# Countertop contact grill

## Who needs it, and why
Small households want hot sandwiches and meat browned on both sides at once, without turning them. The grill is used on the counter and then put away.

## What it must do
- Take two sandwiches of 120 × 120 mm side by side.
- Press food 15 to 30 mm thick evenly, without the user holding the lid.
- Be ready within 5 minutes. Show that it has power and when it is ready. No settings.
- Keep each cooking surface at 160 to 220 °C on average, also with the lid left open.
- Let fat run off by itself. Collect at least 200 ml, emptied without moving the grill.

## Limits
- Closed: 330 mm wide, 460 mm deep, 140 mm high. It opens under a wall cupboard 450 mm above the counter.
- At most 3.5 kg.
- At most 10 N at the handle to raise the lid, which stays open by itself.
- No tipping with 20 N down on the closed handle.
- Nothing breaks if the whole grill is lifted by the handle with the lid open.
- 230 V, 50 Hz, at most 8 A. Earthed CEE 7 socket within 0.6 m behind the grill.
- EN 60335-1 and EN 60335-2-9. If the heat control fails, heating stops for good.
- Hot fat, steam and damp cloths; never immersed. 1,000 cooking sessions.

## Business
- 300,000 a year.
- Factory cost at most €14, for a €40 shop price.
- The maker builds small kitchen appliances, assembled by hand with powered screwdrivers. There is no welding on the line.

The designer's answer:

## From the brief to numbers

- **Food:** the plates must stay parallel over a 15 mm range of thickness.
- **Power:** 8 A × 230 V allows 1,840 W. I take two heaters of 825 W: 1,650 W, 7.2 A.
- **Lifting by the handle:** 3.5 kg, doubled for a jerk, is 69 N, or 35 N on each arm and hinge pin.
- **Cost:** gravity instead of springs, and the same parts behind both plates.

## Choices that set the layout

| Question | Taken | Rejected | Why it loses |
|---|---|---|---|
| Plates | aluminium, 2.4 mm | cast iron, 4 mm | two floors of 296 × 254 mm weigh 4.3 kg, over the whole limit |
| Hinge | pins that float 21 mm | fixed pins, parallel at 15 mm | 30 mm food starting 40 mm from the pins lifts the lid 15 mm there; 160 mm out the gap is 75 mm, so only the food's rear edge is pressed |
| Control | a thermostat on each plate | one, on the lower plate | with the lid open it cannot feel the upper plate |
| Housings | phenolic | PBT | the plate posts may reach 211 °C (estimate); PBT melts near 225 °C and softens well below that |
| Pivot | curled end of the bracket | separate turned pin | another part and another joint, twice per grill |

## Plates that cook and drain

The lower face is 263 mm wide between its walls and about 190 mm deep, so two sandwiches fit. It slopes forward by 3°, a fall of 10 mm. Twelve ribs 3 mm high, at a pitch of 21 mm, leave channels for the fat. Five studs 9 mm high stand at the mouth of every other channel and stop food sliding off.

The walls turn inward at the front. The lip's edge lies about 19 mm in front of the tray's rear edge and 8 mm above its rim. The tray stands loose on the counter and is drawn out forward.

## A hinge that follows the food

The 10 mm pins run in upright slots 10.6 mm wide. At the bottom the plates are 18 mm apart, which leaves 12 mm between rib crests; at the top it is 33 mm. Thick food lifts the rear of the lid until the plates lie parallel.

As the lid opens, its lugs roll on round-topped ribs in the base, which lift the pins. At 109° the lid lies on two heels behind the base. The middle of its plate is then nearly 70 mm behind the pins, so its weight holds it open.

A pin takes 35 N about 17 mm beside the bracket's middle, which twists its 19 × 2 mm strip: 35 × 17 / (19 × 2² / 3) is about 23 MPa of shear.

## Heat, and what happens when control fails

- **Heating:** each 6.6 mm tube lies in a cast channel whose legs are rolled over it. Allowing 0.8 kg a plate, 0.8 × 960 × 170 K / 825 W is 158 s, before losses.
- **Control:** the 190 °C thermostat sits in a corner of the heater loop, 17 mm from the tube's centreline, so it responds early.
- **Fault:** a 240 °C thermal fuse lies 21 mm from a heated side of each loop and does not reset.
- **Shields:** a thin aluminium sheet behind each heater turns radiant heat back from housing and wiring.
- **Leads to the lid:** they cross inside the right lug in one sleeve, clamped at both ends, with a slack loop between. Walls keep that hinge bay apart from the other wiring, and it has a drain.

## Feet and handle

The bar lies 114 mm in front of the front feet. With 3 kg acting about 85 mm behind those feet, the grill tips at about 22 N. Feet 30 mm further back would bring that down to 11 N, so the front legs run forward to the tray.

The bar is a 25 mm tube with 158 mm free for the hand and about 50 mm between it and the lid. Phenolic arms separate it from the hot lid. It is bonded into them with epoxy, so that it cannot turn. An all-steel handle, with the bar welded to its arms, is out because the line cannot weld.

## Pieces and how they are made

| Piece | Material | Process | What that asks |
|---|---|---|---|
| Plates | aluminium A380, PTFE coat | die casting | draft, even walls, hollow ribs |
| Housings | phenolic | compression moulding | 2.1 mm walls, screws instead of snaps |
| Arms | phenolic | moulding | an open channel with 3 mm walls |
| Lid skin | galvanised steel, 0.5 mm | progressive die, paint | holes clear of bends |
| Handle bar | stainless 304 tube | sawing, polishing | plain ends, hidden in sockets |
| Hinge brackets | stainless 430, 2 mm | progressive die | one thickness throughout |
| Drip tray | PP | injection moulding | 1.8 mm wall, 5° draft |
| Heat shields | aluminium 3003, 0.3 mm | one stroke of a compound die | flat |
| Fuse clips | stainless 301, 0.5 mm | progressive die | one bend |
| Cord clamps | PA6-GF30 V0 | injection moulding | straight pull |

Heaters, thermostats, fuses, lamps, cord with plug, terminals, grommet, feet, caps and screws are bought.

## Order of assembly

1. Stake a heater into each plate. Add earth tag, thermostat, fuse and clip, then shield and receptacles.
2. Bond the bar between the arms. Screw them to the lid housing from inside, then fit skin and lamps.
3. Screw the brackets to the upper plate, lead the sleeve through the right lug, and join plate and lid housing. Cap the screw holes.
4. Fit cord and clamps in the base.
5. Lay the lid's pins in the lower plate's half of the slots. The base closes the slots from below with four screws.
6. Push in the feet and add the tray.

## Check against the brief

| Target | Verdict |
|---|---|
| Two sandwiches | met: 263 × about 190 mm |
| Food of 15 to 30 mm | met: 12 to 33 mm |
| Ready in 5 minutes | to be tested; about 3 minutes expected |
| Power and ready signals, no settings | no settings: met, fixed thermostats; signals: open, as both lamps hang behind the upper plate's fuse. The power lamp must be fed ahead of it, and the lower heater needs a lamp too |
| 160 to 220 °C on average | to be tested; estimate 182 °C |
| 200 ml of fat, emptied in place | met: 226 ml to the brim |
| Closed size | met: 300 × 458 × 120 mm, of 330 × 460 × 140 mm |
| 450 mm cupboard | met: 391 mm at the top of the swing |
| 3.5 kg | met: about 3.1 kg |
| 10 N to raise the lid | to be tested; estimate 8 N |
| Lid stays open | met, at 109°, with its weight behind the pins |
| 20 N on the closed handle | to be tested; estimate 22 N |
| Lifting by the handle | to be tested; the brackets' 23 MPa is low against a shear yield near 118 MPa, but the arms' roots and screws have to be worked out |
| 8 A | met: 7.2 A at 230 V, 7.5 A with heaters 5 % over |
| Socket within 0.6 m | open: the cord has no length in the parts list yet; 0.6 m, plus 0.11 m from heels to exit and 0.03 m inside, asks for 0.8 m |
| Standards, permanent cut-off | to be tested |
| Hot fat, steam, damp cloths, 1,000 sessions | to be tested, above all coating, hinge leads and the PP tray |
| €14 | not costed, which must be done before release; served by gravity closing, curled pins and shared parts |
| 300,000 a year | not shown; cycle times and number of moulds have to be worked out |

Weak spots, still open:

- About 10 N backward on the open handle tips the grill, little more than the 8 N that raises the lid. Heels and rear feet 45 mm shorter would take off 29 N × 45 / 344, about 4 N, and leave only 6 N, so they reach back as far as the closed depth allows. More margin needs weight at the base's front, or more closed depth from the buyer, who has yet to be asked. A lid thrown open hard has still to be tested.
- The open lid reaches about 22 mm behind the heels, so the grill needs room at the back.
- Food under 12 mm browns from below only.
- The face right over a heater may touch 268 °C at the first heat-up, beyond the 260 °C usual for PTFE. The thermostat must be set lower, or the coating stand more.
- With a stuck thermostat the hottest spot may reach 340 °C before the fuse opens, which ruins the coating. The fuse must lie nearer the tube, but not so near that the first heat-up opens it.
- The posts' 211 °C is beyond the 150 to 180 °C usual for phenolic, which needs a heat-resistant grade or insulating washers there, then an ageing test.

design.py (build123d, millimetres) builds the pieces and their assembly, and ends with product, the parts list, where each made piece names the folder of its shop programs. Its other words: bodies: what moves as one, the first standing still; joins: how the copies of a body hold; joints: a tree, each at 0 in the pose drawn; holds_by: the pair that keeps a setting, or hand, or load; flexible: thin and springy; stops: copies that meet at the end of a range; followers: pushed along until they touch; cables: drawn only; order: each copy with the way it comes from, and how far; show: about six seconds of the product at work; set: formed after fitting; beside: lies by the product; carries: the load of its use; yearly: how many are made in a year; spec: the ratings, loads, sizes and flows of such a product; turn: leaves its place by turning. Part 1 of 2:

FILE: design.py
"""Electric contact grill, 230 V 1650 W, with fixed ribbed plates and a floating hinge, standing open."""
from functools import cache
from math import cos, degrees, radians, sin, sqrt, tan

from build123d import *


# Each half has z = 0 on its cooking face and +z toward the food. In the base y runs to the rear, in the lid to the handle.
deck_height, slope, opening = 50, 3, 109
pivot_y, pivot_z, pivot_to_face = 207, 1, 38
lift = 21  # the pivots float by this much

# Plates
plate_half, plate_corner, plate_edge, plate_draft = 148, 8, 3, 2
plate_wall, skirt, skirt_wall, rim_gap, rib_hollow_r = 2.4, 4.5, 2.3, 0.5, 1.9
rib_pitch, rib_r, rib_draft, fence_top, fence_draft, fence_root, bow_y = 21, 3, 10, 2, 4, 1.2, -325
lower_rear, lower_lip_y, lower_lip_r, lower_lip_z = 230, -4, 20, -17
lower_fence_x, lower_fence_h, lower_fence_corner, lower_bow_r = 133.5, 15, 14, 520
funnel, funnel_r, fence_nose_y, fence_nose_r = [(lower_fence_x, 17), (122, -12), (120.5, -35)], 30, 6, 28
lower_ribs, lower_rib_bow, outer_rib_front = 12, 501, 26
studs, stud_y, stud_h, stud_tip, stud_draft = 5, -7, 9, 2.3, 13
upper_rear, upper_lip_y, upper_lip_r, upper_lip_z = -13, 206.5, 24, 22
upper_fence_x, upper_fence_h, upper_fence_rise, upper_fence_corner, upper_bow_r = 141, 10.6, 2, 22, 525
upper_ribs, upper_rib_bow, long_rib_front, short_rib_front = 13, 506, 206, 178
gutter_half, gutter_side = 73, [(200, 5), (200, -1.7), (230, -9.8), (238.5, -10.8), (239, 5)]  # y, z; under the open lid's wall
lower_front, upper_front = lower_lip_y - lower_lip_r - 1, upper_lip_y + 2 * upper_lip_r

# Hinge
block_x, block_w, block_y, block_l, block_h, block_r = 103, 41.5, 198, 28.5, 11, 5
notch_x, notch_y, lug_x, lug_w, lug_tip = 74, 193, 87, 25, 32.5
bracket_t, bracket_w, bracket_l, bracket_corner, bracket_rise, bracket_flat = 2, 19, 16, 4, 42, 2.1
knuckle_r, bracket_screw_y, bracket_screw_pitch, bracket_hole, bracket_washer_t = 5, 11, 9, 3.4, 0.6
knuckle_l, knuckle_curl, pin_curl, slot_play, saddle_t, lug_wall, lug_face_wall = 33, 300, 352, 0.3, 3, 2, 6
cam_y, cam_z, cam_r, cam_t, cam_pitch = 225, -18.6, 5, 3, 18  # crests of the ribs on which the lugs roll
sleeve_d, sleeve_exit_r, sleeve_exit_z, liner_r, liner_l = 6, 4.5, 26, 4, 31
bracket_seat = (knuckle_r + bracket_t) * cos(radians(bracket_rise)) - bracket_flat * sin(radians(bracket_rise)) - 2 * bracket_t
bracket_bend_y = (knuckle_r + bracket_t) * sin(radians(bracket_rise)) + bracket_flat * cos(radians(bracket_rise))

# Backs of the plates, about the middle of the heater loop
loop_y, loop_w, loop_l, loop_r, loop_gap = 92, 180, 110, 25, 48
heater_r, heater_z, tab_x, tab_z = 3.3, -6, 12, -22
channel_wall, channel_tip, channel_leg = 1.6, 1.2, 3.6
post_pitch, post_z, post_hole, boss_z, boss_hole, back_z = (206, 128), -16.5, 12, -9, 7, -0.2
post_r, spigot_r, spigot_h, spigot_play, post_screw_hole = 4.7, 3.3, 1.8, 0.4, 5
post_pilot, pilot = 3.3, 2.8  # 0.8 x the 4.2 and 3.5 mm screws that form their threads in the aluminium
thermostat_to_heater, thermostat_pitch, thermostat_seat, thermostat_tab, flange_t = 17, 24, -3.4, 6, 0.6
fuse_at, fuse_r, fuse_l = (-69, 22), 3.5, 36  # beside a heated side of the loop, on the flat between two ribs' hollows
clip_t, clip_r, clip_w, clip_reach, clip_tail, clip_lip, small_hole = 0.5, 3, 10, 16, 5, 5, 3.9
clip_at = (fuse_at[0] - fuse_r + clip_reach, fuse_at[1])
earth_at, earth_tap, tag_t, tag_l = (-31.5, 38), 8.5, 0.8, 16
tab_w, tab_t, flag_l, flag_z, flag_grip = 4.8, 0.5, 7, -2.5, 0.05  # all push-on tabs are 4.8 x 0.5, DIN 46244
shield_size, shield_tongue, shield_t, shield_corner, shield_hole = (224, 146), (86, 49), 0.3, 8, 7.2
shield_window, window_y, thermostat_window, fuse_window = (108, 46), 43, 26, (14, 58)

# Base
wall, edge_r = 2.1, 8
base_half, base_side_r, base_crest, base_rear, base_floor, bow_foot, bow_angle = 150, 60, -3, 232, -37, 18, 32
leg_ends, leg_r, leg_h, leg_draft, foot_h = [(129.5, 43), (121, 13.5)], 12.5, 36, 9, 3
plinth_rear, plinth_top, plinth_size, plinth_corner, plinth_draft = 231, -22, (260, 46), 14, 1.5
front_foot, rear_foot, heel_size, heel_corner, heel_slope, lug_clear = (120, 10), (99, 327), (24, 121), 8, 5, 0.8
foot_hole, bay_x, bay_y, bay_wall = 5.2, 46, 182, 1.8
drains = [(lug_x, 203, 8, 22), (22, 216, 3, 14)]  # x, y, width, length: under the hinges, and beside the cord
well_r, vents, vent_pitch, vent_size, vent_y = 5, 11, 14, (3, 28), 54
cord_d, cord_z, cord_hole = 7, -46, 10
clamp_y, clamp_pitch, clamp_size, clamp_tooth = 212, 18, (27, 9, 3), 1.6
sleeve_in_base, sleeve_in_lid, sleeve_seat = (36, 208, -28), (70, 50, -27), 4  # where its ends are clamped flat, with the leads side by side
boss_r, cut_pilot, cut_depth = 4.2, 2.9, 12  # for 3.5 mm thread-cutting screws in bakelite; with its draft the hole is 0.85 to 0.9 d along the thread
crimps, crimp_d, crimp_top, crimp_l = {"live": (18, 196), "neutral": (-20, 196), "earth": (-37, 196)}, 4, -42, 12  # the earth core is the longest

# Lid and handle
lid_half, lid_side_r, lid_crest, lid_rear, lid_top, lid_rear_r = 151.5, 200, 21, -16, -40.5, 22
sweep_y, sweep_r, cheek_x, root_y = 197, 205, 112, 238
bar_y, bar_z, bar_d, collar_x, tip_r = 309, -17, 25, 79, 15.5
arm_slope, arm_heel, arm_inside = 3.5, (228, 33), [(cheek_x, 251), (101, 281), (collar_x, 320)]
bar_wall, bar_play, socket_depth, arm_wall = 0.6, 0.3, 12, 3
root_tilt, root_at, root_mouth, root_pad, arm_screw_pitch = 12, (127.5, -26), (25, 44), 2, 20  # tilted, so that a driver clears the lid's rim
skin_t, skin_half, nose_y, nose_z, nose_r, nose_turn = 0.5, cheek_x - 0.6, 214, -1, 33.5, 124
skin_rear, skin_z, crown_r, ridge_r, crown_turn, hook_flat, hook_r, hook_l = 12, -39, 400, 30, 4, 1, 0.5, 3
skin_screws, lamps, lamp_hole, lamp_l, cap_hole = [(-60, 20), (60, 20)], [(-12, 138), (12, 138)], 8, 13, 9
skin_tab_l, skin_slot = 9, (10, 4.6)  # the skin's earth tab
ramp = (nose_z - nose_r * cos(radians(crown_turn)) - skin_z) / sin(radians(crown_turn))  # from the ridge down to the nose
ridge_y = nose_y + nose_r * sin(radians(crown_turn)) - ramp * cos(radians(crown_turn))
crown_half, hook_turn = ridge_r * tan(radians(crown_turn / 2)), 180 - crown_turn - nose_turn
skin_run = [(ridge_y - crown_half - skin_rear, ridge_r, crown_turn), (ramp - crown_half, nose_r, nose_turn), (hook_flat, hook_r, hook_turn)]  # flat, radius, turn
hook_z = nose_z + (nose_r - hook_r) * cos(radians(hook_turn)) + hook_flat * sin(radians(hook_turn)) + hook_r

# Drip tray
tray_size, tray_y, tray_h, tray_corner, tray_draft, tray_foot_r, tray_wall = (295, 47), -27.5, 24, 20, 5, 6, 1.8
grip_w, grip_back, grip_depth, grip_lip = 136, 104, 12, 4

BASE = Pos(0, 0, deck_height) * Rot(slope, 0, 0)
BRACKET = Pos(0, 0, pivot_to_face) * Rot(opening - 180, 0, 0)  # in the lid; level when the lid is open
OPEN = Pos(0, pivot_y, pivot_z) * BRACKET.inverse()
LID = BASE * OPEN
LOWER_BACK, UPPER_BACK = Pos(0, loop_y), Pos(0, pivot_y - loop_y) * Rot(0, 0, 180)
ROOT = Plane((0, root_y, hook_z), x_dir=(-1, 0, 0), z_dir=(0, cos(radians(root_tilt)), -sin(radians(root_tilt))))  # where the arms meet the lid
LINER = Pos(lug_x, upper_rear + lug_wall, -skirt) * Rot(-plate_draft, 0, 0) * Pos(0, liner_r)  # wedged in the right lug; it stands out past the metal's edge
THERMOSTAT = Pos(loop_w / 2 - loop_r, loop_l / 2 - loop_r) * Rot(0, 0, 45) * Pos(loop_r - thermostat_to_heater, 0)  # in the loop's corner, clear of the heater's cold end
SKIN_TAB = Pos(0, skin_rear - hook_r - skin_t / 2, skin_z + hook_r + skin_tab_l) * Rot(0, 0, 90) * Rot(180, 0, 0)
CORD_EXIT = Pos(0, plinth_rear + (cord_z - plinth_top) * tan(radians(plinth_draft)), cord_z) * Rot(-90 - plinth_draft, 0, 0)
HEEL_TOP = Plane(Pos((OPEN * Pos(0, lid_rear + 1.9 + lid_rear_r, skin_z + lid_rear_r)).position) * Rot(-heel_slope, 0, 0)).offset(-lid_rear_r)  # touches the open lid
ALONG_BAR = Location(Plane((0, bar_y, bar_z), z_dir=(1, 0, 0)))
FLIP, SIDES = Rot(180, 0, 0), (-1, 1)
posts = [(i * post_pitch[0] / 2, j * post_pitch[1] / 2) for i in SIDES for j in SIDES]
thermostat_at, *thermostat_screws = [tuple((THERMOSTAT * Pos(0, s * thermostat_pitch / 2)).position)[:2] for s in (0, *SIDES)]
tabs = [*[THERMOSTAT * Pos(s * thermostat_tab, 0, tab_z) for s in SIDES], Pos(tab_x, loop_l / 2, tab_z) * Rot(0, 0, 180), Pos(-tab_x, loop_l / 2, tab_z)]
bracket_screws = [BRACKET * Pos(s * lug_x + k * bracket_screw_pitch / 2, bracket_screw_y, bracket_seat) for s in SIDES for k in SIDES]
arm_seats = [Location(ROOT) * Pos(-s * root_at[0], root_at[1] + k * arm_screw_pitch / 2) for s in SIDES for k in SIDES]
clamp_screws = [(s * clamp_pitch / 2, 0) for s in SIDES]
base_clamps = [(Pos(0, clamp_y, cord_z + cord_d / 2), cord_d), (Pos(sleeve_in_base) * Pos(0, 0, sleeve_seat / 2) * Rot(0, 0, 90), sleeve_seat)]
lid_clamps = [(Pos(sleeve_in_lid) * Pos(0, 0, sleeve_seat / 2), sleeve_seat)]
rear_well_y, front_well_y = (pivot_y - loop_y + s * post_pitch[1] / 2 for s in SIDES)
cap_run = (front_well_y - ridge_y) / cos(radians(crown_turn))  # down the skin's ramp
caps = [at * Pos(s * post_pitch[0] / 2, 0, -skin_t) for at in (Pos(0, rear_well_y, skin_z), Pos(0, ridge_y, skin_z) * Rot(crown_turn, 0, 0) * Pos(0, cap_run)) for s in SIDES]
nod = degrees(lift / (pivot_y - lower_lip_y + 1))  # with its pivots lifted, the lid tips this far past level before the plates meet
spigot_z = post_z - spigot_h
seat_z, bar_half = spigot_z - 0.2 - wall, collar_x + socket_depth - bar_play
feet = [Pos(s * x, y, foot_h) for x, y in (front_foot, rear_foot) for s in SIDES]
foot_seats = [(BASE.inverse() * at).position for at in feet]


def near(shape, *point):
    return shape.vertices().sort_by_distance(point)[0]


def both(shape):
    return [shape, shape.mirror(Plane.YZ)]


def post(at, z0, z1, r, draft=2):
    """A round boss or core of radius r at z1 that widens by its draft toward z0."""
    h, plane = abs(z1 - z0), Plane((*at, z0), z_dir=(0, 0, z1 - z0))
    return Solid.make_cone(r + h * tan(radians(draft)), r, h, plane) if draft else Solid.make_cylinder(r, h, plane)


def u_slot(r, depth, length):
    """A drafted slot along x, with its round end about the origin and its mouth at z = depth."""
    mouth = r + depth * tan(radians(1.5))
    with BuildPart() as part:
        with BuildSketch(Plane.YZ):
            with BuildLine():
                Polyline((r, 0), (mouth, depth), (-mouth, depth), (-r, 0))
                ThreePointArc((-r, 0), (0, -r), (r, 0))
            make_face()
        extrude(amount=length)
    return part.part


def under_lower_face(depth):
    """All that lies more than depth under the lower cooking face and its rolled lip."""
    r = lower_lip_r - depth
    with BuildPart() as part:
        with BuildSketch(Plane.YZ) as side:
            with Locations((lower_lip_y - r, -depth)):
                Rectangle(400, 120, align=(Align.MIN, Align.MAX))
            fillet(near(side, lower_lip_y, 0), r)
        extrude(amount=220, both=True)
    return part.part


def over_upper_face(depth):
    """All that lies on the food's side of the upper cooking face and its lip, and depth behind them."""
    r = upper_lip_r + depth
    with BuildPart() as part:
        with BuildSketch(Plane.YZ) as side:
            with Locations((upper_lip_y + r, -depth)):
                Rectangle(400, 120, align=(Align.MAX, Align.MIN))
            fillet(near(side, upper_lip_y, 0), r)
        extrude(amount=220, both=True)
    return part.part


def plate_plan(rear, front, z0, z1, inset=0):
    """A plate's drafted outline, which runs out past its lip."""
    grow = -(z0 + skirt) * tan(radians(plate_draft)) - inset
    with BuildPart() as part:
        with BuildSketch(Plane.XY.offset(z0)), Locations((0, (rear + front) / 2)):
            RectangleRounded(2 * (plate_half + grow), abs(rear - front) + 2 * grow, plate_corner + grow)
        extrude(amount=z1 - z0, taper=plate_draft)
    return part.part


def rib(x, y0, y1, r, z=0):
    """A rounded rib, r high, with round ends."""
    with BuildPart() as part:
        with BuildSketch(Plane.XY.offset(z - 0.5)), Locations((x, (y0 + y1) / 2)):
            SlotCenterToCenter(y1 - y0, 2.2 * r, rotation=90)
        extrude(amount=r + 0.5, taper=rib_draft)
        fillet(part.edges().group_by(Axis.Z)[-1], 0.85 * r)
    return part.part


def fence(path, height, foot):
    """The round-topped wall that keeps the fat on a plate."""
    top = fence_top / 2
    root = top + (height - foot) * tan(radians(fence_draft))
    with BuildPart() as part:
        with BuildSketch(Plane(path @ 0, x_dir=(path % 0).cross(Vector(0, 0, 1)), z_dir=-(path % 0))) as section:
            Polygon((-root, foot), (root, foot), (top, height), (-top, height), align=None)
            fillet(section.vertices().group_by(Axis.Y)[-1], 0.9 * top)
        sweep(path=path)
    return part.part


def heater_path():
    x, y, end = loop_w / 2, loop_l / 2, loop_gap / 2
    with BuildLine() as path:
        FilletPolyline([(u, v, heater_z) for u, v in ((end, y), (x, y), (x, -y), (-x, -y), (-x, y), (-end, y))], radius=loop_r)
    return path.wire()


HEATER_END = Plane((loop_gap / 2, loop_l / 2, heater_z), x_dir=(0, 1, 0), z_dir=(1, 0, 0))


def heater_channel(staked):
    """Cast as a U, whose legs are rolled over the heater once that lies in it."""
    r, outer, top, lean = heater_r, heater_r + channel_wall, back_z - heater_z, (channel_wall - channel_tip) / 2
    wrap = (channel_wall - lean) * channel_leg / channel_wall / (r + channel_wall / 2)
    with BuildPart() as part:
        with BuildSketch(HEATER_END):
            Polygon((-outer, 0), (outer, 0), (outer + 0.3, top), (-outer - 0.3, top), align=None)
            if staked:
                Circle(outer)
                Polygon((0, 0), (-outer / tan(wrap), -outer), (outer / tan(wrap), -outer), align=None, mode=Mode.SUBTRACT)
            else:
                Polygon((r, 0), (r + lean, -channel_leg), (outer - lean, -channel_leg), (outer, 0), align=None)
                mirror(about=Plane.YZ)
            Circle(r, mode=Mode.SUBTRACT)
        sweep(path=heater_path())
    return part.part


def plate_back(place, staked, tapped):
    """Adds the heater channel, the thermostat's seat, the cored bosses and the M4 earth thread to the plate being built."""
    low_bosses = [*thermostat_screws, clip_at]
    with BuildPart() as seat:  # for a 16 mm cap in heat-transfer paste; it runs into the channel, and so feels the heater early
        with BuildSketch(Plane.XY.offset(thermostat_seat)), Locations(THERMOSTAT * Pos(3, 0)):
            SlotCenterToCenter(6, 16.4)
        extrude(amount=back_z - thermostat_seat, taper=-2)
    bosses = [post(at, back_z, post_z + shield_t, post_r) for at in posts] + [post(at, post_z + 1, spigot_z, spigot_r) for at in posts]  # spigots locate shield and housing
    bosses += [post(earth_at, back_z, post_z, 4)] + [post(at, back_z, boss_z, 3.6) for at in low_bosses]
    holes = [post(at, spigot_z, spigot_z + post_hole, post_pilot / 2, 1.2) for at in posts] + [post(at, boss_z, boss_z + boss_hole, pilot / 2, 1.2) for at in low_bosses]
    if tapped:
        holes += [post(earth_at, post_z, post_z + earth_tap, 2, 0), post(earth_at, post_z, post_z + post_hole, 1.65, 0)]
    else:
        holes += [post(earth_at, post_z, post_z + boss_hole, 1.25)]
    add([place * shape for shape in (heater_channel(staked), seat.part, *bosses)])
    add([place * hole for hole in holes], mode=Mode.SUBTRACT)


def hinge_block(inset=0):
    """The hollow cover over the right pivot's slot."""
    with BuildPart() as part:
        with BuildSketch(Plane.XY.offset(-1 - 2 * inset)), Locations((block_x + inset, block_y + inset)):
            Rectangle(block_w - 2 * inset, block_l - 2 * inset, align=Align.MIN)
        extrude(amount=block_h + 1 + inset, taper=3)
        fillet(part.edges() - part.faces().sort_by(Axis.Z)[0].edges() - part.faces().sort_by(Axis.X)[0].edges(), block_r - inset)
    return part.part


def pivot_slot(end_z, mouth_z):
    """Half of the upright slot in which the right knuckle floats: it stops at end_z, and is open at mouth_z."""
    turned_over = mouth_z < end_z
    return Pos(block_x - 2, pivot_y, end_z) * Rot(180 * turned_over, 0, 0) * Pos(0, 0, slot_play) * u_slot(knuckle_r + slot_play, abs(mouth_z - end_z) - slot_play, 8)


def lug_notch(grow=0):
    """The right lug's way through the lower plate. Grown, it is the lip round that, which sheds drips and carries the slot down to the base."""
    with BuildPart() as part:
        with BuildSketch(Plane.XY.offset(3)), Locations((notch_x - grow, notch_y - grow)):
            RectangleRounded(block_x - 0.1 - notch_x + 2 * grow, 60, 2 + grow, align=Align.MIN)
        extrude(amount=-3 - skirt, taper=plate_draft)
    return part.part


@cache
def gutter(inset):
    """The dip in the lower plate's rear edge that catches what drips off the open lid."""
    with BuildPart() as part:
        with BuildSketch(Plane.YZ) as side:
            Polygon(*gutter_side, align=None)
            fillet(side.vertices().filter_by_position(Axis.Y, -20, -skirt), 3.5)
            offset(amount=-inset)
        extrude(amount=gutter_half + 5, both=True)
        with BuildSketch(Plane.XZ):
            Trapezoid(2 * (gutter_half - inset), 20, 85, rotation=180, align=(Align.CENTER, Align.MIN))
            Rectangle(2 * (gutter_half - inset), 10, align=(Align.CENTER, Align.MIN))
        extrude(amount=-300, mode=Mode.INTERSECT)
    return part.part


def thrust_rib(crest_z, root_z):
    """The rib against which the right knuckle's end runs."""
    with BuildPart() as part:
        with BuildSketch(Plane.XY.offset(crest_z)), Locations((lug_x - bracket_w / 2 + knuckle_l + 2 * slot_play, notch_y + 2)):
            Rectangle(2, 50, align=Align.MIN)
        extrude(amount=root_z - crest_z, taper=-0.6 if root_z < 0 else -2)
    return part.part


def make_lower_plate(staked=True, tapped=True):
    xs = [(i - (lower_ribs - 1) / 2) * rib_pitch for i in range(lower_ribs)]
    ribs = [(x, outer_rib_front if abs(x) == xs[-1] else 0, bow_y + sqrt(lower_rib_bow**2 - x**2)) for x in xs]
    stud_places = [((i - (studs - 1) / 2) * 2 * rib_pitch, stud_y) for i in range(studs)]
    with BuildSketch() as pan:
        half = [*funnel[::-1], (lower_fence_x, lower_rear)]
        Polygon(*half, *[(-x, y) for x, y in half[::-1]], align=None)
        with Locations((0, bow_y)):
            Circle(lower_bow_r, mode=Mode.INTERSECT)
        fillet(pan.vertices().group_by(Axis.Y)[-1], lower_fence_corner)
        fillet(pan.vertices().filter_by_position(Axis.Y, funnel[1][1], funnel[0][1]), funnel_r)
    with BuildPart() as wall_round_pan:
        add(fence(Wire(pan.edges().sort_by(Axis.Y)[1:]), lower_fence_h, lower_lip_z + 2))
        with BuildSketch(Plane.YZ) as nose:  # the wall falls to the lip in a quarter round
            with Locations((fence_nose_y - fence_nose_r, lower_fence_h + 0.1)):
                Rectangle(300, 50, align=(Align.MIN, Align.MAX))
            fillet(near(nose, 0, lower_fence_h), fence_nose_r)
        extrude(amount=plate_half, both=True, mode=Mode.INTERSECT)
    with BuildPart() as stud:
        add(post((0, 0), -2, stud_h, stud_tip, stud_draft))
        fillet(stud.edges().sort_by(Axis.Z)[-1], stud_tip)
    with BuildPart() as part:
        add(plate_plan(lower_rear, lower_front, lower_lip_z, 5))
        add(under_lower_face(0), mode=Mode.INTERSECT)
        fillet(part.edges(Select.NEW).filter_by_position(Axis.Z, lower_lip_z + 1, 1), plate_edge)
        add(wall_round_pan.part)
        fillet(part.edges(Select.NEW), fence_root)
        add([*[rib(*r, rib_r) for r in ribs], *both(hinge_block())])
        with Locations(stud_places):
            add(stud.part)
        add([under_lower_face(skirt), (under_lower_face(plate_wall) & plate_plan(lower_rear, lower_front, -20, 0, skirt_wall)) - both(lug_notch(skirt_wall))], mode=Mode.SUBTRACT)
        add([rib(*r, rib_hollow_r, -plate_wall) for r in ribs] + [post(at, -4, 4, 1.3, 6) for at in stud_places], mode=Mode.SUBTRACT)
        add([gutter(0) & under_lower_face(skirt), gutter(0) & under_lower_face(1) & plate_plan(lower_rear, lower_front, -20, 0, 1)])
        add([gutter(plate_wall), *both(lug_notch())], mode=Mode.SUBTRACT)
        add(both(hinge_block(skirt_wall) - thrust_rib(-plate_wall, block_h)) + both(pivot_slot(pivot_z, -skirt)), mode=Mode.SUBTRACT)
        plate_back(LOWER_BACK, staked, tapped)
    return part.part


def lug(inset=0):
    """The right hinge lug, or with an inset its core."""
    lean = radians(180 - opening)
    face = lambda z, under: ((bracket_seat - under + (pivot_to_face - z) * cos(lean)) / sin(lean), z)
    rear = lambda z: (upper_rear + inset + (z + skirt) * tan(radians(plate_draft)), z)
    low, high = -3.5 - inset, lug_tip + inset
    front = [(11.5, low), (10.5, 7), face(9, 4), face(20, lug_face_wall), face(high, lug_face_wall)] if inset else [face(low, 0), face(high, 0)]
    with BuildPart() as part:
        with BuildSketch(Plane.YZ.offset(lug_x)):
            Polygon(rear(low), *front, rear(high), align=None)
        extrude(amount=lug_w, both=True)
        with BuildSketch(Plane.XZ), Locations((lug_x, low)):
            Trapezoid(lug_w - 2 * inset, high - low, 88.5, align=(Align.CENTER, Align.MIN))
        extrude(amount=30, both=True, mode=Mode.INTERSECT)
        if not inset:
            fillet(part.edges(Select.NEW).filter_by_position(Axis.Z, low + 1, high - 1), 1.2)
    return part.part


def lug_cores():
    """The right lug's core is the duct that takes the sleeve into the lid; the left one's is blind."""
    right, left = both(lug(lug_wall))
    return [right, left.split(Plane.XY.offset(lug_tip - lug_wall), Keep.BOTTOM)]

def make_upper_plate(staked=True, tapped=True):
    centre = pivot_y - bow_y
    xs = [(i - (upper_ribs - 1) / 2) * rib_pitch for i in range(upper_ribs)]
    ribs = [(x, centre - sqrt(upper_rib_bow**2 - x**2), long_rib_front if abs(x) >= xs[-2] else short_rib_front) for x in xs]
    with BuildSketch() as pan:
        Rectangle(2 * upper_fence_x, root_y, align=(Align.CENTER, Align.MIN))
        with Locations((0, centre)):
            Circle(upper_bow_r, mode=Mode.INTERSECT)
        fillet(pan.vertices().group_by(Axis.Y)[0], upper_fence_corner)
    with BuildPart() as shoulder:  # ties a lug to the bowed wall
        with BuildSketch(Plane.XY.offset(-1)):
            with Locations((lug_x, 0)):
                Rectangle(lug_w - 1, 30, align=(Align.CENTER, Align.MIN))
            add(pan.sketch, mode=Mode.SUBTRACT)
        extrude(amount=upper_fence_h, taper=plate_draft)
    with BuildPart() as part:
        add(plate_plan(upper_rear, upper_front, -10, upper_lip_z))
        add(over_upper_face(0), mode=Mode.SUBTRACT)
        fillet(part.edges(Select.NEW).filter_by_position(Axis.Z, -1, upper_lip_z - 1), plate_edge)
        add(Rot(upper_fence_rise, 0, 0) * fence(Wire(pan.edges().sort_by(Axis.Y)[:-1]), upper_fence_h, -9))
        fillet([e for e in part.edges(Select.NEW) if -0.1 < e.center().Z < upper_lip_z - 1], fence_root)
        add([*[rib(*r, rib_r) for r in ribs], *both(lug()), *both(shoulder.part)])
        add(over_upper_face(skirt), mode=Mode.INTERSECT)
        add(plate_plan(upper_rear, upper_front, -10, upper_lip_z - skirt_wall, skirt_wall) - over_upper_face(plate_wall), mode=Mode.SUBTRACT)
        add([rib(*r, rib_hollow_r, -plate_wall) for r in ribs] + lug_cores(), mode=Mode.SUBTRACT)
        add(Pos(lug_x, upper_rear - 1, sleeve_exit_z) * Rot(0, 0, 90) * u_slot(sleeve_exit_r, 10, 5), mode=Mode.SUBTRACT)  # lets the sleeve bend away from the knuckle
        plate_back(UPPER_BACK, staked, tapped)
        if tapped:
            add([at * post((0, 0), 0, -lug_face_wall - 0.5, 1.5, 0) for at in bracket_screws], mode=Mode.SUBTRACT)  # M3
    return part.part


def make_hinge_bracket(side):
    """A tab for two screws, whose end is curled into a knuckle that stands out sideways as the pivot. Beside the tab the curl is shut."""
    t = bracket_t
    with BuildPart() as part:
        with BuildSketch(Plane.YZ.offset(lug_x - bracket_w / 2)):
            with BuildLine():
                tab = Line((bracket_l, bracket_seat + t / 2), (bracket_bend_y, bracket_seat + t / 2))
                rise = JernArc(tab @ 1, tab % 1, 1.5 * t, -bracket_rise)
                PolarLine(rise @ 1, bracket_flat, direction=rise % 1)
            trace(line_width=t)
        extrude(amount=bracket_w)
        fillet(part.edges().filter_by(Axis.Z).group_by(Axis.Y)[-1], bracket_corner)
        for start, curl in ((0, knuckle_curl), (bracket_w + t, pin_curl)):
            with BuildSketch(Plane.YZ.offset(lug_x - bracket_w / 2 + start)):
                with BuildLine():
                    CenterArc((0, 0), knuckle_r - t / 2, 90 - bracket_rise, curl)
                trace(line_width=t)
            extrude(amount=knuckle_l - start)
        with Locations(*[(lug_x + k * bracket_screw_pitch / 2, bracket_screw_y) for k in SIDES]):
            Hole(bracket_hole / 2)
    return part.part if side > 0 else part.part.mirror(Plane.YZ)


@cache
def base_body(inset):
    """A boat-bowed tub with two legs that run forward to the tray, and a hollow rear plinth, which takes the cord."""
    with BuildPart() as legs:
        with BuildSketch(BASE.inverse() * Plane.XY):
            SlotCenterPoint((Vector(leg_ends[0]) + Vector(leg_ends[1])) / 2, leg_ends[0], 2 * (leg_r - inset))
            mirror(about=Plane.YZ)
        extrude(amount=leg_h, taper=-leg_draft)
        with BuildSketch(Plane.XY.offset(plinth_top)), Locations((0, plinth_rear - plinth_size[1] / 2)):
            RectangleRounded(plinth_size[0] - 2 * inset, plinth_size[1] - 2 * inset, plinth_corner - inset)
        extrude(amount=-50, taper=plinth_draft)
        split(bisect_by=BASE.inverse() * Plane.XY.offset(foot_h + inset))
        fillet([e for leg in legs.solids() for e in leg.faces().sort_by(Axis.Z)[0].edges()], 3.5 - inset)
    with BuildPart() as part:
        with BuildSketch(Plane.YZ) as side:
            nose = bow_foot + (base_floor - 2) / tan(radians(bow_angle))
            Polygon((nose, 2), (bow_foot, base_floor), (base_rear - 1, base_floor), (base_rear + 0.2, 2), align=None)
            fillet(near(side, bow_foot, base_floor), 40)
            fillet(near(side, base_rear, base_floor), 10)
            offset(amount=-inset)
        extrude(amount=base_half + 1, both=True)
        with BuildSketch(Plane.XZ), Locations((0, base_crest)):
            SlotCenterToCenter(2 * (base_half - base_side_r), 2 * (base_side_r - inset))
        extrude(amount=300, both=True, mode=Mode.INTERSECT)
        fillet(part.edges(Select.NEW).filter_by_position(Axis.Z, base_floor - 1, base_crest - 1), edge_r - inset)
        add(legs.part)
    return part.part


def wells(place, mouth_z, grow=0):
    """The sunk seats of the four screws that draw a housing onto its plate. Grown, their tops clamp the heat shield."""
    return [place * post(at, mouth_z, seat_z + (post_z - seat_z) * grow / wall, well_r + grow, 1.5) for at in posts]


def well_holes(place):
    """For each screw, and for the spigot of the plate's post."""
    return [place * hole for at in posts for hole in (post(at, seat_z, post_z, post_screw_hole / 2, 0), post(at, post_z, seat_z + wall, spigot_r + spigot_play))]


def clamp_seat(d):
    """Two bosses for a clamp, and between them the cable's saddle, d below their tops."""
    with BuildPart() as part:
        with BuildSketch(Plane.XY.offset(-d)):
            Rectangle(clamp_pitch, 3)
        extrude(amount=-30, taper=-0.6)
        add([post(at, -40, 0, boss_r, 0.6) for at in clamp_screws])
        add([post(at, 0, -cut_depth, cut_pilot / 2, 0.55) for at in clamp_screws], mode=Mode.SUBTRACT)
    return part.part


def bay_walls():
    """They shut the right hinge off from the wiring, so that what drips in there leaves by the drain."""
    with BuildPart() as part:
        for inset, taper, mode in ((0, -0.6, Mode.ADD), (bay_wall, 0.6, Mode.SUBTRACT)):
            with BuildSketch(Plane.XY.offset(-skirt)), Locations((bay_x + inset, bay_y + inset)):
                RectangleRounded(150, 100, 6 - inset, align=Align.MIN)
            extrude(amount=-60, taper=taper, mode=mode)
    return part.part


def open_lug_back():
    return Plane((OPEN * lug()).faces().sort_by(Axis.Z)[0])


def cams():
    """Two round-topped ribs. The right lug rolls on them, which lifts the pivot and keeps the lid clear of block and gutter; open, it lies on a small flat."""
    with BuildPart() as part:
        with BuildSketch(Plane.XY.offset(cam_z)), Locations((lug_x, cam_y)), GridLocations(cam_pitch, 0, 2, 1):
            Rectangle(cam_t, 2 * cam_r + 0.4)
        extrude(amount=-45, taper=-0.6)
        fillet(part.edges().filter_by(Axis.X).group_by(Axis.Z)[-1], cam_r)
        split(bisect_by=open_lug_back())
    return part.part


def lug_gap():
    """The notch in the base's rear wall through which the right lug swings."""
    with BuildPart() as part:
        with BuildSketch(Plane.XZ.offset(wall + 6 - base_rear)), Locations((lug_x, 0)):
            Trapezoid(lug_w + 4, 50, 88, rotation=180, align=(Align.CENTER, Align.MIN))
        extrude(amount=-12)
        split(bisect_by=open_lug_back().offset(lug_clear), keep=Keep.BOTTOM)
    return part.part


def heel():
    """The right heel: the open lid lies on its top."""
    with BuildPart() as part:
        with BuildSketch(Plane.XY.offset(plinth_top)), Locations((rear_foot[0], foot_seats[-1].Y + heel_size[0] / 2)):
            RectangleRounded(*heel_size, heel_corner, align=(Align.CENTER, Align.MAX))
        extrude(amount=-50, taper=0.6)
        split(bisect_by=HEEL_TOP, keep=Keep.BOTTOM)
        split(bisect_by=BASE.inverse() * Plane.XY.offset(foot_h))
    return part.part


def heel_hollow():
    """Cores the right heel from below, round a post with the socket for the foot's stem."""
    x, y, z = foot_seats[-1]
    inset = wall + 0.8
    with BuildPart() as part:
        with BuildSketch(Plane.XY.offset(plinth_top)), Locations((x, plinth_rear + 1)):
            RectangleRounded(heel_size[0] - 2 * inset, y + heel_size[0] / 2 - inset - plinth_rear - 1, heel_corner - inset, align=(Align.CENTER, Align.MIN))
        extrude(amount=-50, taper=-0.6)
        add(post((x, y), plinth_top, z - 1, foot_hole, 0.6), mode=Mode.SUBTRACT)
        add(post((x, y), z - 2, plinth_top, foot_hole / 2 - 0.4, 0.6))
        split(bisect_by=HEEL_TOP.offset(-wall), keep=Keep.BOTTOM)
    return part.part


def make_base_housing():
    with BuildPart() as inner:
        with BuildSketch(Plane.XY.offset(-skirt)), Locations(*[(s * (block_x + saddle_t / 2), notch_y + 2) for s in SIDES]):
            Rectangle(saddle_t, 50, align=(Align.CENTER, Align.MIN))
        extrude(amount=-60, taper=-0.6)
        add(both(thrust_rib(-skirt, -60)) + both(bay_walls()) + both(cams()) + wells(LOWER_BACK, base_floor, wall))
        add([place * clamp_seat(d) for place, d in base_clamps])
        add([post(at, -60, crimp_top - crimp_l / 2, crimp_d, 1) for at in crimps.values()])  # the crimps stand in these sockets, kept there by their leads
        add(Pos(bay_x - 2, *sleeve_in_base[1:]) * u_slot(sleeve_d / 2 + 0.1, 30, 6), mode=Mode.SUBTRACT)
        add(base_body(wall / 2), mode=Mode.INTERSECT)
    with BuildPart() as part:
        add([base_body(0), *both(heel())])
        add([base_body(wall), *both(heel_hollow()), *both(lug_gap())], mode=Mode.SUBTRACT)
        add(inner.part)
        add(under_lower_face(skirt + rim_gap), mode=Mode.INTERSECT)
        add([gutter(-rim_gap), *both(pivot_slot(pivot_z - lift, -skirt)), *wells(LOWER_BACK, base_floor), *well_holes(LOWER_BACK)], mode=Mode.SUBTRACT)
        add([post(at, crimp_top, crimp_top - crimp_l, crimp_d / 2 + 0.1, 0.6) for at in crimps.values()], mode=Mode.SUBTRACT)
        add([post((x, y), z - 1, z + wall + 1, foot_hole / 2, 0) for x, y, z in foot_seats[:2]], mode=Mode.SUBTRACT)
        add(CORD_EXIT * post((0, 0), 1, -wall - 1, cord_hole / 2, 0), mode=Mode.SUBTRACT)
        with BuildSketch(Plane.XY.offset(-65)):
            for x, y, w, length in drains:
                with Locations((-x, y), (x, y)):
                    SlotOverall(length, w, rotation=90)
        extrude(amount=15, mode=Mode.SUBTRACT)
        with BuildSketch(Plane.XY.offset(base_floor)), Locations((0, vent_y)), GridLocations(vent_pitch, 0, vents, 1):
            SlotOverall(vent_size[1], vent_size[0], rotation=90)
        extrude(amount=wall, mode=Mode.SUBTRACT)
    return part.part


@cache
def lid_side(inset):
    """The right cheek of the lid, which flows on into the arm."""
    with BuildPart() as flank:
        with BuildSketch(Plane.XZ.offset(-sweep_y)) as section:
            with Locations((lid_half - lid_side_r, lid_crest)):
                Circle(lid_side_r - inset)
            with Locations((60, 0)):
                Rectangle(100, 100, align=(Align.MIN, Align.CENTER), mode=Mode.INTERSECT)
        revolve(axis=Axis((lid_half - sweep_r, sweep_y, 0), (0, 0, 1)), revolution_arc=55)
        extrude(section.sketch, amount=sweep_y + 30)
    with BuildPart() as part:
        with BuildSketch(Plane.YZ.offset(collar_x - 4)) as side:
            with BuildLine():
                tip = CenterArc((bar_y, bar_z), tip_r, arm_slope - 90, 170 - arm_slope)
                TangentArc(tip @ 1, arm_heel, tangent=tip % 1)
                crown = ((tip @ 0).X - ((tip @ 0).Y - lid_top) / tan(radians(arm_slope)), lid_top)
                Polyline(arm_heel, (lid_rear - 1, arm_heel[1]), (lid_rear + 1, lid_top), crown, tip @ 0)
            make_face()
            fillet(near(side, *crown), crown_r)
            fillet(near(side, lid_rear, lid_top), lid_rear_r)
            offset(amount=-inset)
        extrude(amount=80, taper=1)
        add(flank.part, mode=Mode.INTERSECT)
        fillet(part.edges(Select.NEW).filter_by_position(Axis.Z, lid_top - 1, arm_heel[1] - 5), edge_r - inset)
    return part.part


@cache
def lid_body(inset):
    """Two cheeks, and between them the lower band on which the skin lies."""
    with BuildPart() as part:
        add(both(lid_side(inset)))
        with BuildSketch(Plane.XZ):
            Trapezoid(2 * (cheek_x + inset + 0.9), 100, 89)
        extrude(amount=400, both=True, mode=Mode.SUBTRACT)
        with BuildSketch(Plane.YZ) as band:
            front = (nose_y + nose_r, skin_z + (nose_y + nose_r - ridge_y) * tan(radians(crown_turn)))
            Polygon((lid_rear + 0.5, arm_heel[1]), (lid_rear + 2.5, skin_z), (ridge_y, skin_z), front, (front[0], arm_heel[1]), align=None)
            for corner, r in (((lid_rear, skin_z), lid_rear_r), ((ridge_y, skin_z), ridge_r), (front, nose_r)):
                fillet(near(band, *corner), r)
            offset(amount=-inset)
        extrude(amount=cheek_x + 4, both=True)
        split(bisect_by=ROOT.offset(-inset), keep=Keep.BOTTOM)
    return part.part


def arm_screw_slots():
    """Cored straight through the front wall, and tall enough for the tilted screws."""
    with BuildPart() as part:
        with BuildSketch(*[Plane(seat.position, x_dir=(0, 0, 1), z_dir=(0, 1, 0)).offset(-4) for seat in arm_seats]):
            SlotOverall(small_hole + 1, small_hole - 0.1)
        extrude(amount=8, taper=-1)
        split(bisect_by=ROOT.offset(-wall))
    return part.solids()


def make_lid_housing():
    with BuildPart() as inner:
        with BuildSketch(Plane.XY.offset(post_z - 1)), Locations(*[(s * rear_foot[0], lid_rear) for s in SIDES]):
            Rectangle(1.6, rear_well_y - lid_rear, align=(Align.CENTER, Align.MIN))
        extrude(amount=-25, taper=-0.6)  # ribs that lead the heels' push to the rear screws
        add(wells(UPPER_BACK, lid_top, wall) + [post(at, lid_top, skin_z + 13, boss_r, 1) for at in skin_screws] + [place * clamp_seat(d) for place, d in lid_clamps])
        add(lid_body(wall / 2), mode=Mode.INTERSECT)
    with BuildPart() as part:
        add(lid_body(0))
        add(lid_body(wall), mode=Mode.SUBTRACT)
        add(inner.part)
        add(over_upper_face(skirt + rim_gap), mode=Mode.SUBTRACT)
        split(bisect_by=Plane.XY.offset(hook_z), keep=Keep.BOTTOM)
        with BuildSketch(ROOT), Locations(*[(s * root_at[0], root_at[1]) for s in SIDES]):
            RectangleRounded(root_mouth[0] - 0.3, root_mouth[1] - 0.3, 4)
        extrude(amount=root_pad, taper=root_tilt + 3)  # pads that locate the arms
        add(wells(UPPER_BACK, lid_top) + well_holes(UPPER_BACK), mode=Mode.SUBTRACT)
        add([post(at, skin_z, skin_z + 10.5, cut_pilot / 2, 0.55) for at in skin_screws] + [post(at, skin_z, skin_z + wall, lamp_hole / 2, 0) for at in lamps], mode=Mode.SUBTRACT)
        add(arm_screw_slots(), mode=Mode.SUBTRACT)
        with BuildSketch(Plane.XY.offset(skin_z)), Locations((0, skin_rear + 1)):
            RectangleRounded(*skin_slot, 1)
        extrude(amount=wall + 0.5, mode=Mode.SUBTRACT)
    return part.part


def inside_arm():
    """All that lies inboard of the right arm's curved inner face."""
    with BuildPart() as part:
        with BuildSketch(Plane.XY.offset(-100)):
            with BuildLine():
                ThreePointArc(*arm_inside)
                Polyline(arm_inside[-1], (collar_x, 400), (0, 400), (0, 150), (cheek_x, 150), arm_inside[0])
            make_face()
        extrude(amount=200, dir=(0, 0, 1))
    return part.part


def round_nose(grow):
    """A roll that follows the skin's nose."""
    return Pos(cheek_x, nose_y, nose_z) * Rot(0, 90, 0) * post((0, 0), 50, -10, nose_r + grow, 1)


def root_hollow():
    """The right arm's root fits over its pad on the lid, and has a boss and a pilot hole for each screw."""
    with BuildPart() as part:
        with BuildSketch(ROOT), Locations((-root_at[0], root_at[1])):
            RectangleRounded(*root_mouth, 4)
        extrude(amount=20, taper=2)
        add(round_nose(2 - arm_wall), mode=Mode.INTERSECT)
        add([seat * post((0, 0), 20, root_pad, boss_r) for seat in arm_seats[2:]], mode=Mode.SUBTRACT)
        add([seat * post((0, 0), 0, cut_depth, cut_pilot / 2, 0.55) for seat in arm_seats[2:]])
    return part.part


def make_arm(side):
    """A channel of even wall, open toward the middle, with a collar for the bar and a root that covers the skin's edge."""
    with BuildPart() as channel:
        add(lid_side(arm_wall))
        split(bisect_by=ROOT.offset(arm_wall))
        add(round_nose(2), mode=Mode.SUBTRACT)
    with BuildPart() as collar:
        add(ALONG_BAR * post((0, 0), collar_x + 50, collar_x, tip_r - 0.75, 0.6))
        add(lid_side(arm_wall / 6), mode=Mode.INTERSECT)
    with BuildPart() as part:
        add(lid_side(0))
        split(bisect_by=ROOT)
        add([inside_arm(), channel.part, root_hollow()], mode=Mode.SUBTRACT)
        add(collar.part)
        add(ALONG_BAR * post((0, 0), collar_x, collar_x + socket_depth, (bar_d + bar_play) / 2, 0.6), mode=Mode.SUBTRACT)  # 25 mm tube, bonded with epoxy
        add(ALONG_BAR * post((0, 0), collar_x, collar_x + 50, 10.5, 0.6) & lid_side(arm_wall), mode=Mode.SUBTRACT)
    return part.part if side > 0 else part.part.mirror(Plane.YZ)


def make_handle_bar():
    with BuildPart() as part:
        with BuildSketch(Plane.YZ):
            Circle(bar_d / 2)
            Circle(bar_d / 2 - bar_wall, mode=Mode.SUBTRACT)
        extrude(amount=bar_half, both=True)
    return part.part


def make_lid_skin():
    """Painted sheet that hooks under the lid's front wall and is screwed down at the rear. Four capped holes lead to the housing's screws."""
    with BuildPart() as part:
        with BuildSketch(Plane.YZ):
            with BuildLine():
                at, heading = (skin_rear, skin_z - skin_t / 2), (1, 0)
                for flat, r, turn in skin_run:
                    bend = JernArc(PolarLine(at, flat, direction=heading) @ 1, heading, r + skin_t / 2, turn)
                    at, heading = bend @ 1, bend % 1
                PolarLine(at, hook_l, direction=heading)
            trace(line_width=skin_t)
        extrude(amount=skin_half, both=True)
        with BuildSketch(Plane.YZ):
            with BuildLine():
                bend = JernArc((skin_rear, skin_z - skin_t / 2), (-1, 0), hook_r + skin_t / 2, -90)
                PolarLine(bend @ 1, skin_tab_l, 90)
            trace(line_width=skin_t)
        extrude(amount=tab_w / 2, both=True)
        for places, d in ((skin_screws, small_hole), (lamps, lamp_hole + 0.6)):
            add([post(at, skin_z, skin_z - skin_t, d / 2, 0) for at in places], mode=Mode.SUBTRACT)
        add([at * post((0, 0), -1, 1, cap_hole / 2, 0) for at in caps], mode=Mode.SUBTRACT)
    return part.part


def tray_body(inset):
    """The tray from its rim down, with the finger recess in its front wall."""
    front = -tray_size[1] / 2
    with BuildPart() as part:
        with BuildSketch(Plane.XY.offset(tray_h)) as plan:
            RectangleRounded(*tray_size, tray_corner)
            Polygon((-grip_w / 2, front), (grip_w / 2, front), (grip_back / 2, front + grip_depth), (-grip_back / 2, front + grip_depth), align=None, mode=Mode.SUBTRACT)
            fillet(plan.vertices().filter_by_position(Axis.X, -grip_w / 2, grip_w / 2), 10)
            offset(amount=-inset)
        extrude(amount=inset - tray_h, taper=tray_draft)
        fillet(part.faces().sort_by(Axis.Z)[0].edges(), tray_foot_r - inset)
    return part.part


def make_drip_tray():
    with BuildPart() as part:
        with BuildSketch(Plane.XY.offset(tray_h)):
            RectangleRounded(*tray_size, tray_corner)
        extrude(amount=-grip_lip, taper=tray_draft)  # the rim runs on over the recess as a grip
        with BuildSketch(Plane.XY.offset(tray_h - tray_wall)):
            Rectangle(grip_w, tray_size[1] - 2 * tray_wall - 0.6)
        extrude(amount=-grip_lip, mode=Mode.SUBTRACT)
        add(tray_body(0))
        add(tray_body(tray_wall), mode=Mode.SUBTRACT)
    return part.part

def make_heat_shield():
    """Its tongue roofs the cord's end in the base; the windows clear the terminals, the thermostat and the fuse's leads."""
    with BuildPart() as part:
        with BuildSketch() as outline:
            Rectangle(*shield_size)
            with Locations((0, shield_size[1] / 2)):
                Rectangle(*shield_tongue, align=(Align.CENTER, Align.MIN))
            with Locations((0, window_y)):
                Rectangle(*shield_window, mode=Mode.SUBTRACT)
            fillet(outline.vertices(), shield_corner)
            with Locations(fuse_at):
                SlotOverall(fuse_window[1], fuse_window[0], rotation=90, mode=Mode.SUBTRACT)
        extrude(amount=shield_t, dir=(0, 0, 1))
        with Locations(posts):
            Hole(shield_hole / 2)
        with Locations(thermostat_at):
            Hole(thermostat_window / 2)
    return part.part


def make_fuse_clip():
    with BuildPart() as part:
        with BuildSketch(Plane.XZ):
            with BuildLine():
                FilletPolyline((-clip_tail, -clip_t / 2), (clip_reach + clip_t / 2, -clip_t / 2), (clip_reach + clip_t / 2, clip_lip), radius=clip_r + clip_t / 2)
            trace(line_width=clip_t)
        extrude(amount=clip_w / 2, both=True)
        Hole(small_hole / 2)
    return part.part


def make_cord_clamp():
    with BuildPart() as part:
        with BuildSketch():
            SlotOverall(*clamp_size[:2])
        extrude(amount=clamp_size[2], taper=2)
        with BuildSketch():
            Rectangle(cord_d + 2, 2.4)
        extrude(amount=-clamp_tooth, taper=25)
        with GridLocations(clamp_pitch, 0, 2, 1):
            Hole(small_hole / 2)
    return part.part


# Bought parts


def turned(*profile):
    """A round part from its (radius, z) outline."""
    with BuildPart() as part:
        with BuildSketch(Plane.XZ):
            Polygon(*profile, align=None)
        revolve(axis=Axis.Z)
    return part.part


def make_screw(d, length, head_d, head_h, pointed=True):
    tip = [(0.1 * d, -length), (d / 2, 0.8 * d - length)] if pointed else [(0.38 * d, -length), (d / 2, 0.12 * d - length)]
    with BuildPart() as part:
        add(turned((0, -length), *tip, (d / 2, 0), (head_d / 2, 0), (head_d / 2, head_h), (0, head_h)))
        fillet(part.edges().group_by(Axis.Z)[-1], head_h / 2)
        with BuildSketch(Plane.XY.offset(head_h)), PolarLocations(0, 2, angular_range=180):
            Rectangle(d, d / 5)
        extrude(amount=-head_h / 2, mode=Mode.SUBTRACT)
    return part.part


def make_heater():
    """Sheath, end seals, terminal pins and push-on tabs."""
    with BuildPart() as part:
        with BuildSketch(HEATER_END):
            Circle(heater_r)
        sweep(path=heater_path())
        add(both(Location(HEATER_END) * turned((0, 0), (0, tab_x - loop_gap / 2), (1.2, tab_x - loop_gap / 2), (1.2, -5), (2.5, -5), (2.5, 0))))
        with Locations(*[(s * tab_x, loop_l / 2, heater_z + 1.3) for s in SIDES]):
            Box(tab_t, tab_w, heater_z + 1.3 - tab_z, align=(Align.CENTER, Align.CENTER, Align.MAX))
    return part.part


def make_thermostat():
    """A 16 mm cap with two tabs. Its spring bracket, for two screws 24 mm apart, is drawn down 0.4 mm onto the bosses."""
    with BuildPart() as part:
        add(post((0, 0), thermostat_seat, thermostat_seat - 12, 8, 0))
        with BuildSketch(Plane.XY.offset(boss_z)):
            Circle(9.5)
            SlotCenterToCenter(thermostat_pitch, 8, rotation=90)
            with GridLocations(0, thermostat_pitch, 1, 2):
                Circle(small_hole / 2, mode=Mode.SUBTRACT)
        extrude(amount=-flange_t)
        with Locations((0, 0, tab_z)), GridLocations(2 * thermostat_tab, 0, 2, 1):
            Box(tab_t, tab_w, 8, align=(Align.CENTER, Align.CENTER, Align.MIN))
    return part.part


def make_lamp():
    """Snaps into an 8 mm hole, through skin and housing. Its two leads come out of its end."""
    r, panel = lamp_hole / 2 - 0.05, skin_t + wall
    return turned((0, -2.5), (3, -2.2), (4.5, -1), (5.5, -0.8), (5.5, 0), (r, 0), (r, panel), (r + 0.4, panel), (r, panel + 4), (r, lamp_l), (0, lamp_l))


def make_flag():
    """A push-on receptacle whose lead leaves sideways. The origin is the tip of the tab."""
    with BuildPart() as part:
        with BuildSketch(Plane.XY.offset(flag_z)):
            RectangleRounded(2, tab_w + 1, 0.7)
        extrude(amount=6 - flag_z)
        with BuildSketch(Plane.XZ.offset(-flag_l)), Locations((0, flag_z)):
            Circle(1.7)
        extrude(amount=flag_l + 3)
        Box(tab_t - flag_grip, tab_w, 6, align=(Align.CENTER, Align.CENTER, Align.MIN), mode=Mode.SUBTRACT)
    return part.part


def make_earth_tag():
    with BuildPart() as part:
        with BuildSketch():
            Circle(4.2)
            Rectangle(3.4, tag_l, align=(Align.CENTER, Align.MAX))
            Circle(2.15, mode=Mode.SUBTRACT)
        extrude(amount=tag_t)
        with Locations((0, 3 - tag_l, 1.6)):
            Cylinder(1.5, 6, rotation=(90, 0, 0))
    return part.part


def make_plug():
    """CEE 7/7: pins of 4.8 mm, 19 mm apart."""
    with BuildPart() as part:
        add(turned((0, 0), (5, 0), (6.5, 18), (15, 32), (18.5, 42), (18.5, 60), (0, 60)))
        with Locations((0, 0, 60)), GridLocations(19, 0, 2, 1):
            Cylinder(2.4, 19, align=(Align.CENTER, Align.CENTER, Align.MIN))
    return part.part


LOW, UP = BASE * LOWER_BACK, LID * UPPER_BACK
PLUG = Pos(-80, 390, 18.5) * Rot(0, 0, 40) * Rot(-90, 0, 0)
clamps = [body * place for body, seats in ((BASE, base_clamps), (LID, lid_clamps)) for place, _ in seats]

if __name__ == "__main__":
    heater, shield, tag, lamp, flag = make_heater(), make_heat_shield(), make_earth_tag(), make_lamp(), make_flag()
    thermostat, fuse, clip, clamp = make_thermostat(), Cylinder(fuse_r, fuse_l), make_fuse_clip(), make_cord_clamp()
    liner = turned((sleeve_d / 2, 0), (liner_r, 0), (liner_r, liner_l), (sleeve_d / 2, liner_l))
    cap = turned((0, -1.2), (5, -1), (6, 0), (cap_hole / 2, 0), (cap_hole / 2, skin_t), (4.9, skin_t + 0.1), (3.8, 4), (0, 4))
    washer = turned((2.15, 0), (4, 0), (4, tag_t), (2.15, tag_t))
    bracket_washer = turned((1.6, 0), (3, 0), (3, bracket_washer_t), (1.6, bracket_washer_t))
    foot = turned((0, -foot_h), (5, -foot_h), (6, 0), (2.5, 0), (2.5, wall + 0.1), (3.1, wall + 0.1), (1.8, 6), (0, 6))
    crimp = turned((0, 0), (0, -crimp_l), (crimp_d / 2, -crimp_l), (crimp_d / 2, -crimp_l / 2), (3.5, 1 - crimp_l / 2), (3.5, 0))
    grommet = turned((cord_d / 2, -wall - 2), (6.5, -wall - 2), (6.5, -wall), (5, -wall), (5, 0), (7, 0), (7, 2), (5.5, 3), (4.5, 14), (cord_d / 2, 14))
    bracket_screw, earth_screw = make_screw(3, 8, 5.6, 2.4, False), make_screw(4, 8, 8, 3.1, False)
    housing_screw, short_screw = make_screw(4.2, 13, 8, 3.5), make_screw(3.5, 6.5, 6.6, 2.9)
    cutting_screw, skin_screw = make_screw(3.5, 13, 6.6, 2.9, False), make_screw(3.5, 9.5, 6.6, 2.9, False)
    assembly = Compound(children=[
        BASE * make_lower_plate(),  # Lower plate-1
        BASE * make_base_housing(),  # Base housing-1
        LID * make_upper_plate(),  # Upper plate-1
        LID * make_lid_housing(),  # Lid housing-1
        LID * make_lid_skin(),  # Lid skin-1
        LID * make_arm(-1),  # Left arm-1
        LID * make_arm(1),  # Right arm-1
        LID * Pos(0, bar_y, bar_z) * make_handle_bar(),  # Handle bar-1
        LID * BRACKET * make_hinge_bracket(-1),  # Left hinge bracket-1
        LID * BRACKET * make_hinge_bracket(1),  # Right hinge bracket-1
        Pos(0, tray_y) * make_drip_tray(),  # Drip tray-1
        *[back * Pos(0, 0, post_z) * shield for back in (LOW, UP)],  # Heat shield
        *[back * Pos(*clip_at, boss_z) * Rot(0, 0, 180) * clip for back in (LOW, UP)],  # Fuse clip
        *[place * clamp for place in clamps],  # Cord clamp
        *[back * heater for back in (LOW, UP)],  # Heater
        *[back * THERMOSTAT * thermostat for back in (LOW, UP)],  # Thermostat
        *[back * Pos(*fuse_at, -plate_wall - fuse_r) * Rot(90, 0, 0) * fuse for back in (LOW, UP)],  # Thermal fuse
        LID * Pos(*lamps[1], skin_z - skin_t) * lamp,  # Power lamp-1
        LID * Pos(*lamps[0], skin_z - skin_t) * lamp,  # Heating lamp-1
        *[back * Pos(*earth_at, post_z) * FLIP * washer for back in (LOW, UP)],  # Toothed washer
        *[back * Pos(*earth_at, post_z - tag_t) * FLIP * tag for back in (LOW, UP)],  # Earth tag
        *[back * Pos(*earth_at, post_z - 2 * tag_t) * FLIP * earth_screw for back in (LOW, UP)],  # Earth screw
        *[BASE * Pos(*at, crimp_top) * crimp for at in crimps.values()],  # Crimp
        *[place * flag for place in [back * tab for back in (LOW, UP) for tab in tabs] + [LID * SKIN_TAB]],  # Receptacle
        LID * LINER * liner,  # Sleeve-1
        *[LID * at * cap for at in caps],  # Screw cap
        BASE * CORD_EXIT * grommet,  # Grommet-1
        PLUG * make_plug(),  # Plug-1
        *[at * foot for at in feet],  # Foot
        *[LID * at * Pos(0, 0, bracket_t) * bracket_washer for at in bracket_screws],  # Bracket washer
        *[LID * at * Pos(0, 0, bracket_t + bracket_washer_t) * bracket_screw for at in bracket_screws],  # Bracket screw
        *[back * Pos(*at, seat_z) * FLIP * housing_screw for back in (LOW, UP) for at in posts],  # Housing screw
        *[LID * seat * Pos(0, 0, -wall) * FLIP * cutting_screw for seat in arm_seats],  # Arm screw
        *[LID * Pos(*at, skin_z - skin_t) * FLIP * skin_screw for at in skin_screws],  # Skin screw
        *[place * Pos(*at, clamp_size[2]) * cutting_screw for place in clamps for at in clamp_screws],  # Clamp screw
        *[back * Pos(*at, boss_z - flange_t) * FLIP * short_screw for back in (LOW, UP) for at in thermostat_screws],  # Thermostat screw
        *[back * Pos(*clip_at, boss_z - clip_t) * FLIP * short_screw for back in (LOW, UP)],  # Clip screw
    ])


def spot(place, *point):
    return list((place * Pos(*point)).position)


def way(place, *direction):
    return list((place * Pos(*direction)).position - place.position)


def copies(name, *numbers):
    return [f"{name}-{n}" for n in numbers]


def lead(colour, *points, d=2):
    """A lead through points given as (place, x, y, z)."""
    at = [Vector(spot(*p)) for p in points]
    heading = [(at[min(i + 1, len(at) - 1)] - at[max(i - 1, 0)]).normalized() for i in range(len(at))]
    return {"d": d, "finish": colour, "through": [["lid" if p[0] in (LID, UP) else "base", list(a), list(h)] for p, a, h in zip(points, at, heading)]}


def through_hinge(u=0, v=0):
    """From the clamp in the base, by a slack loop that hangs in the right bay and through the lined lug, to the clamp in the lid."""
    (x, y, z), (lid_x, lid_y, lid_z) = sleeve_in_base, sleeve_in_lid
    in_base = [(x - 8, y, z), (bay_x + 3, y, z), (66, y + 2, z - 16), (lug_x - 3, y + 4, z - 9)]
    in_lug = [spot(LINER, 0, -5, liner_l + 7), *[spot(LINER, 0, 0, at) for at in (liner_l - 1, liner_l - 8, 5, -1)]]
    in_lid = [*in_lug, (lug_x, -2, -18), (lug_x - 5, 14, lid_z + 1), (lid_x, lid_y - 12, lid_z), (lid_x, lid_y + 8, lid_z)]
    return [(BASE, x, y + u, z + v) for x, y, z in in_base] + [(LID, x + u, y + v, z + v) for x, y, z in in_lid]


def on_lamp(i, s):
    return [(LID, lamps[i][0] + 1.5 * s, lamps[i][1] + y, skin_z - skin_t + lamp_l + z) for y, z in ((-25, 2), (-5, 4), (0, 0))]


def on_tab(back, tab):
    return [(back, *spot(tab, 0, flag_l + run, flag_z)) for run in (5, 0)]


def on_crimp(name):
    x, y = crimps[name]
    return [(BASE, x, y - 3, crimp_top + 10), (BASE, x, y, crimp_top)]


def on_earth(back):
    return [(back, earth_at[0], earth_at[1] + tag_l + 8, -24), (back, earth_at[0], earth_at[1] + tag_l, post_z - tag_t - 1.6)]


def on_fuse(back, s):
    x, y, z = fuse_at[0], fuse_at[1] + s * fuse_l / 2, -plate_wall - fuse_r
    return [(back, x, y + s * 5, -22), (back, x, y + s * 5, z - 4), (back, x, y, z)]


def cutting(length):
    """A fluted screw, which cuts its thread in bakelite and does not burst it."""
    return {"bought": f"thread-cutting pan-head screw 3.5x{length}, type BT", "material": "steel", "finish": "zinc steel",
            "threads": [{"male": True, "d": 3.5, "pitch": -1.3, "from": [0, 0, 0], "to": [0, 0, -length]}]}
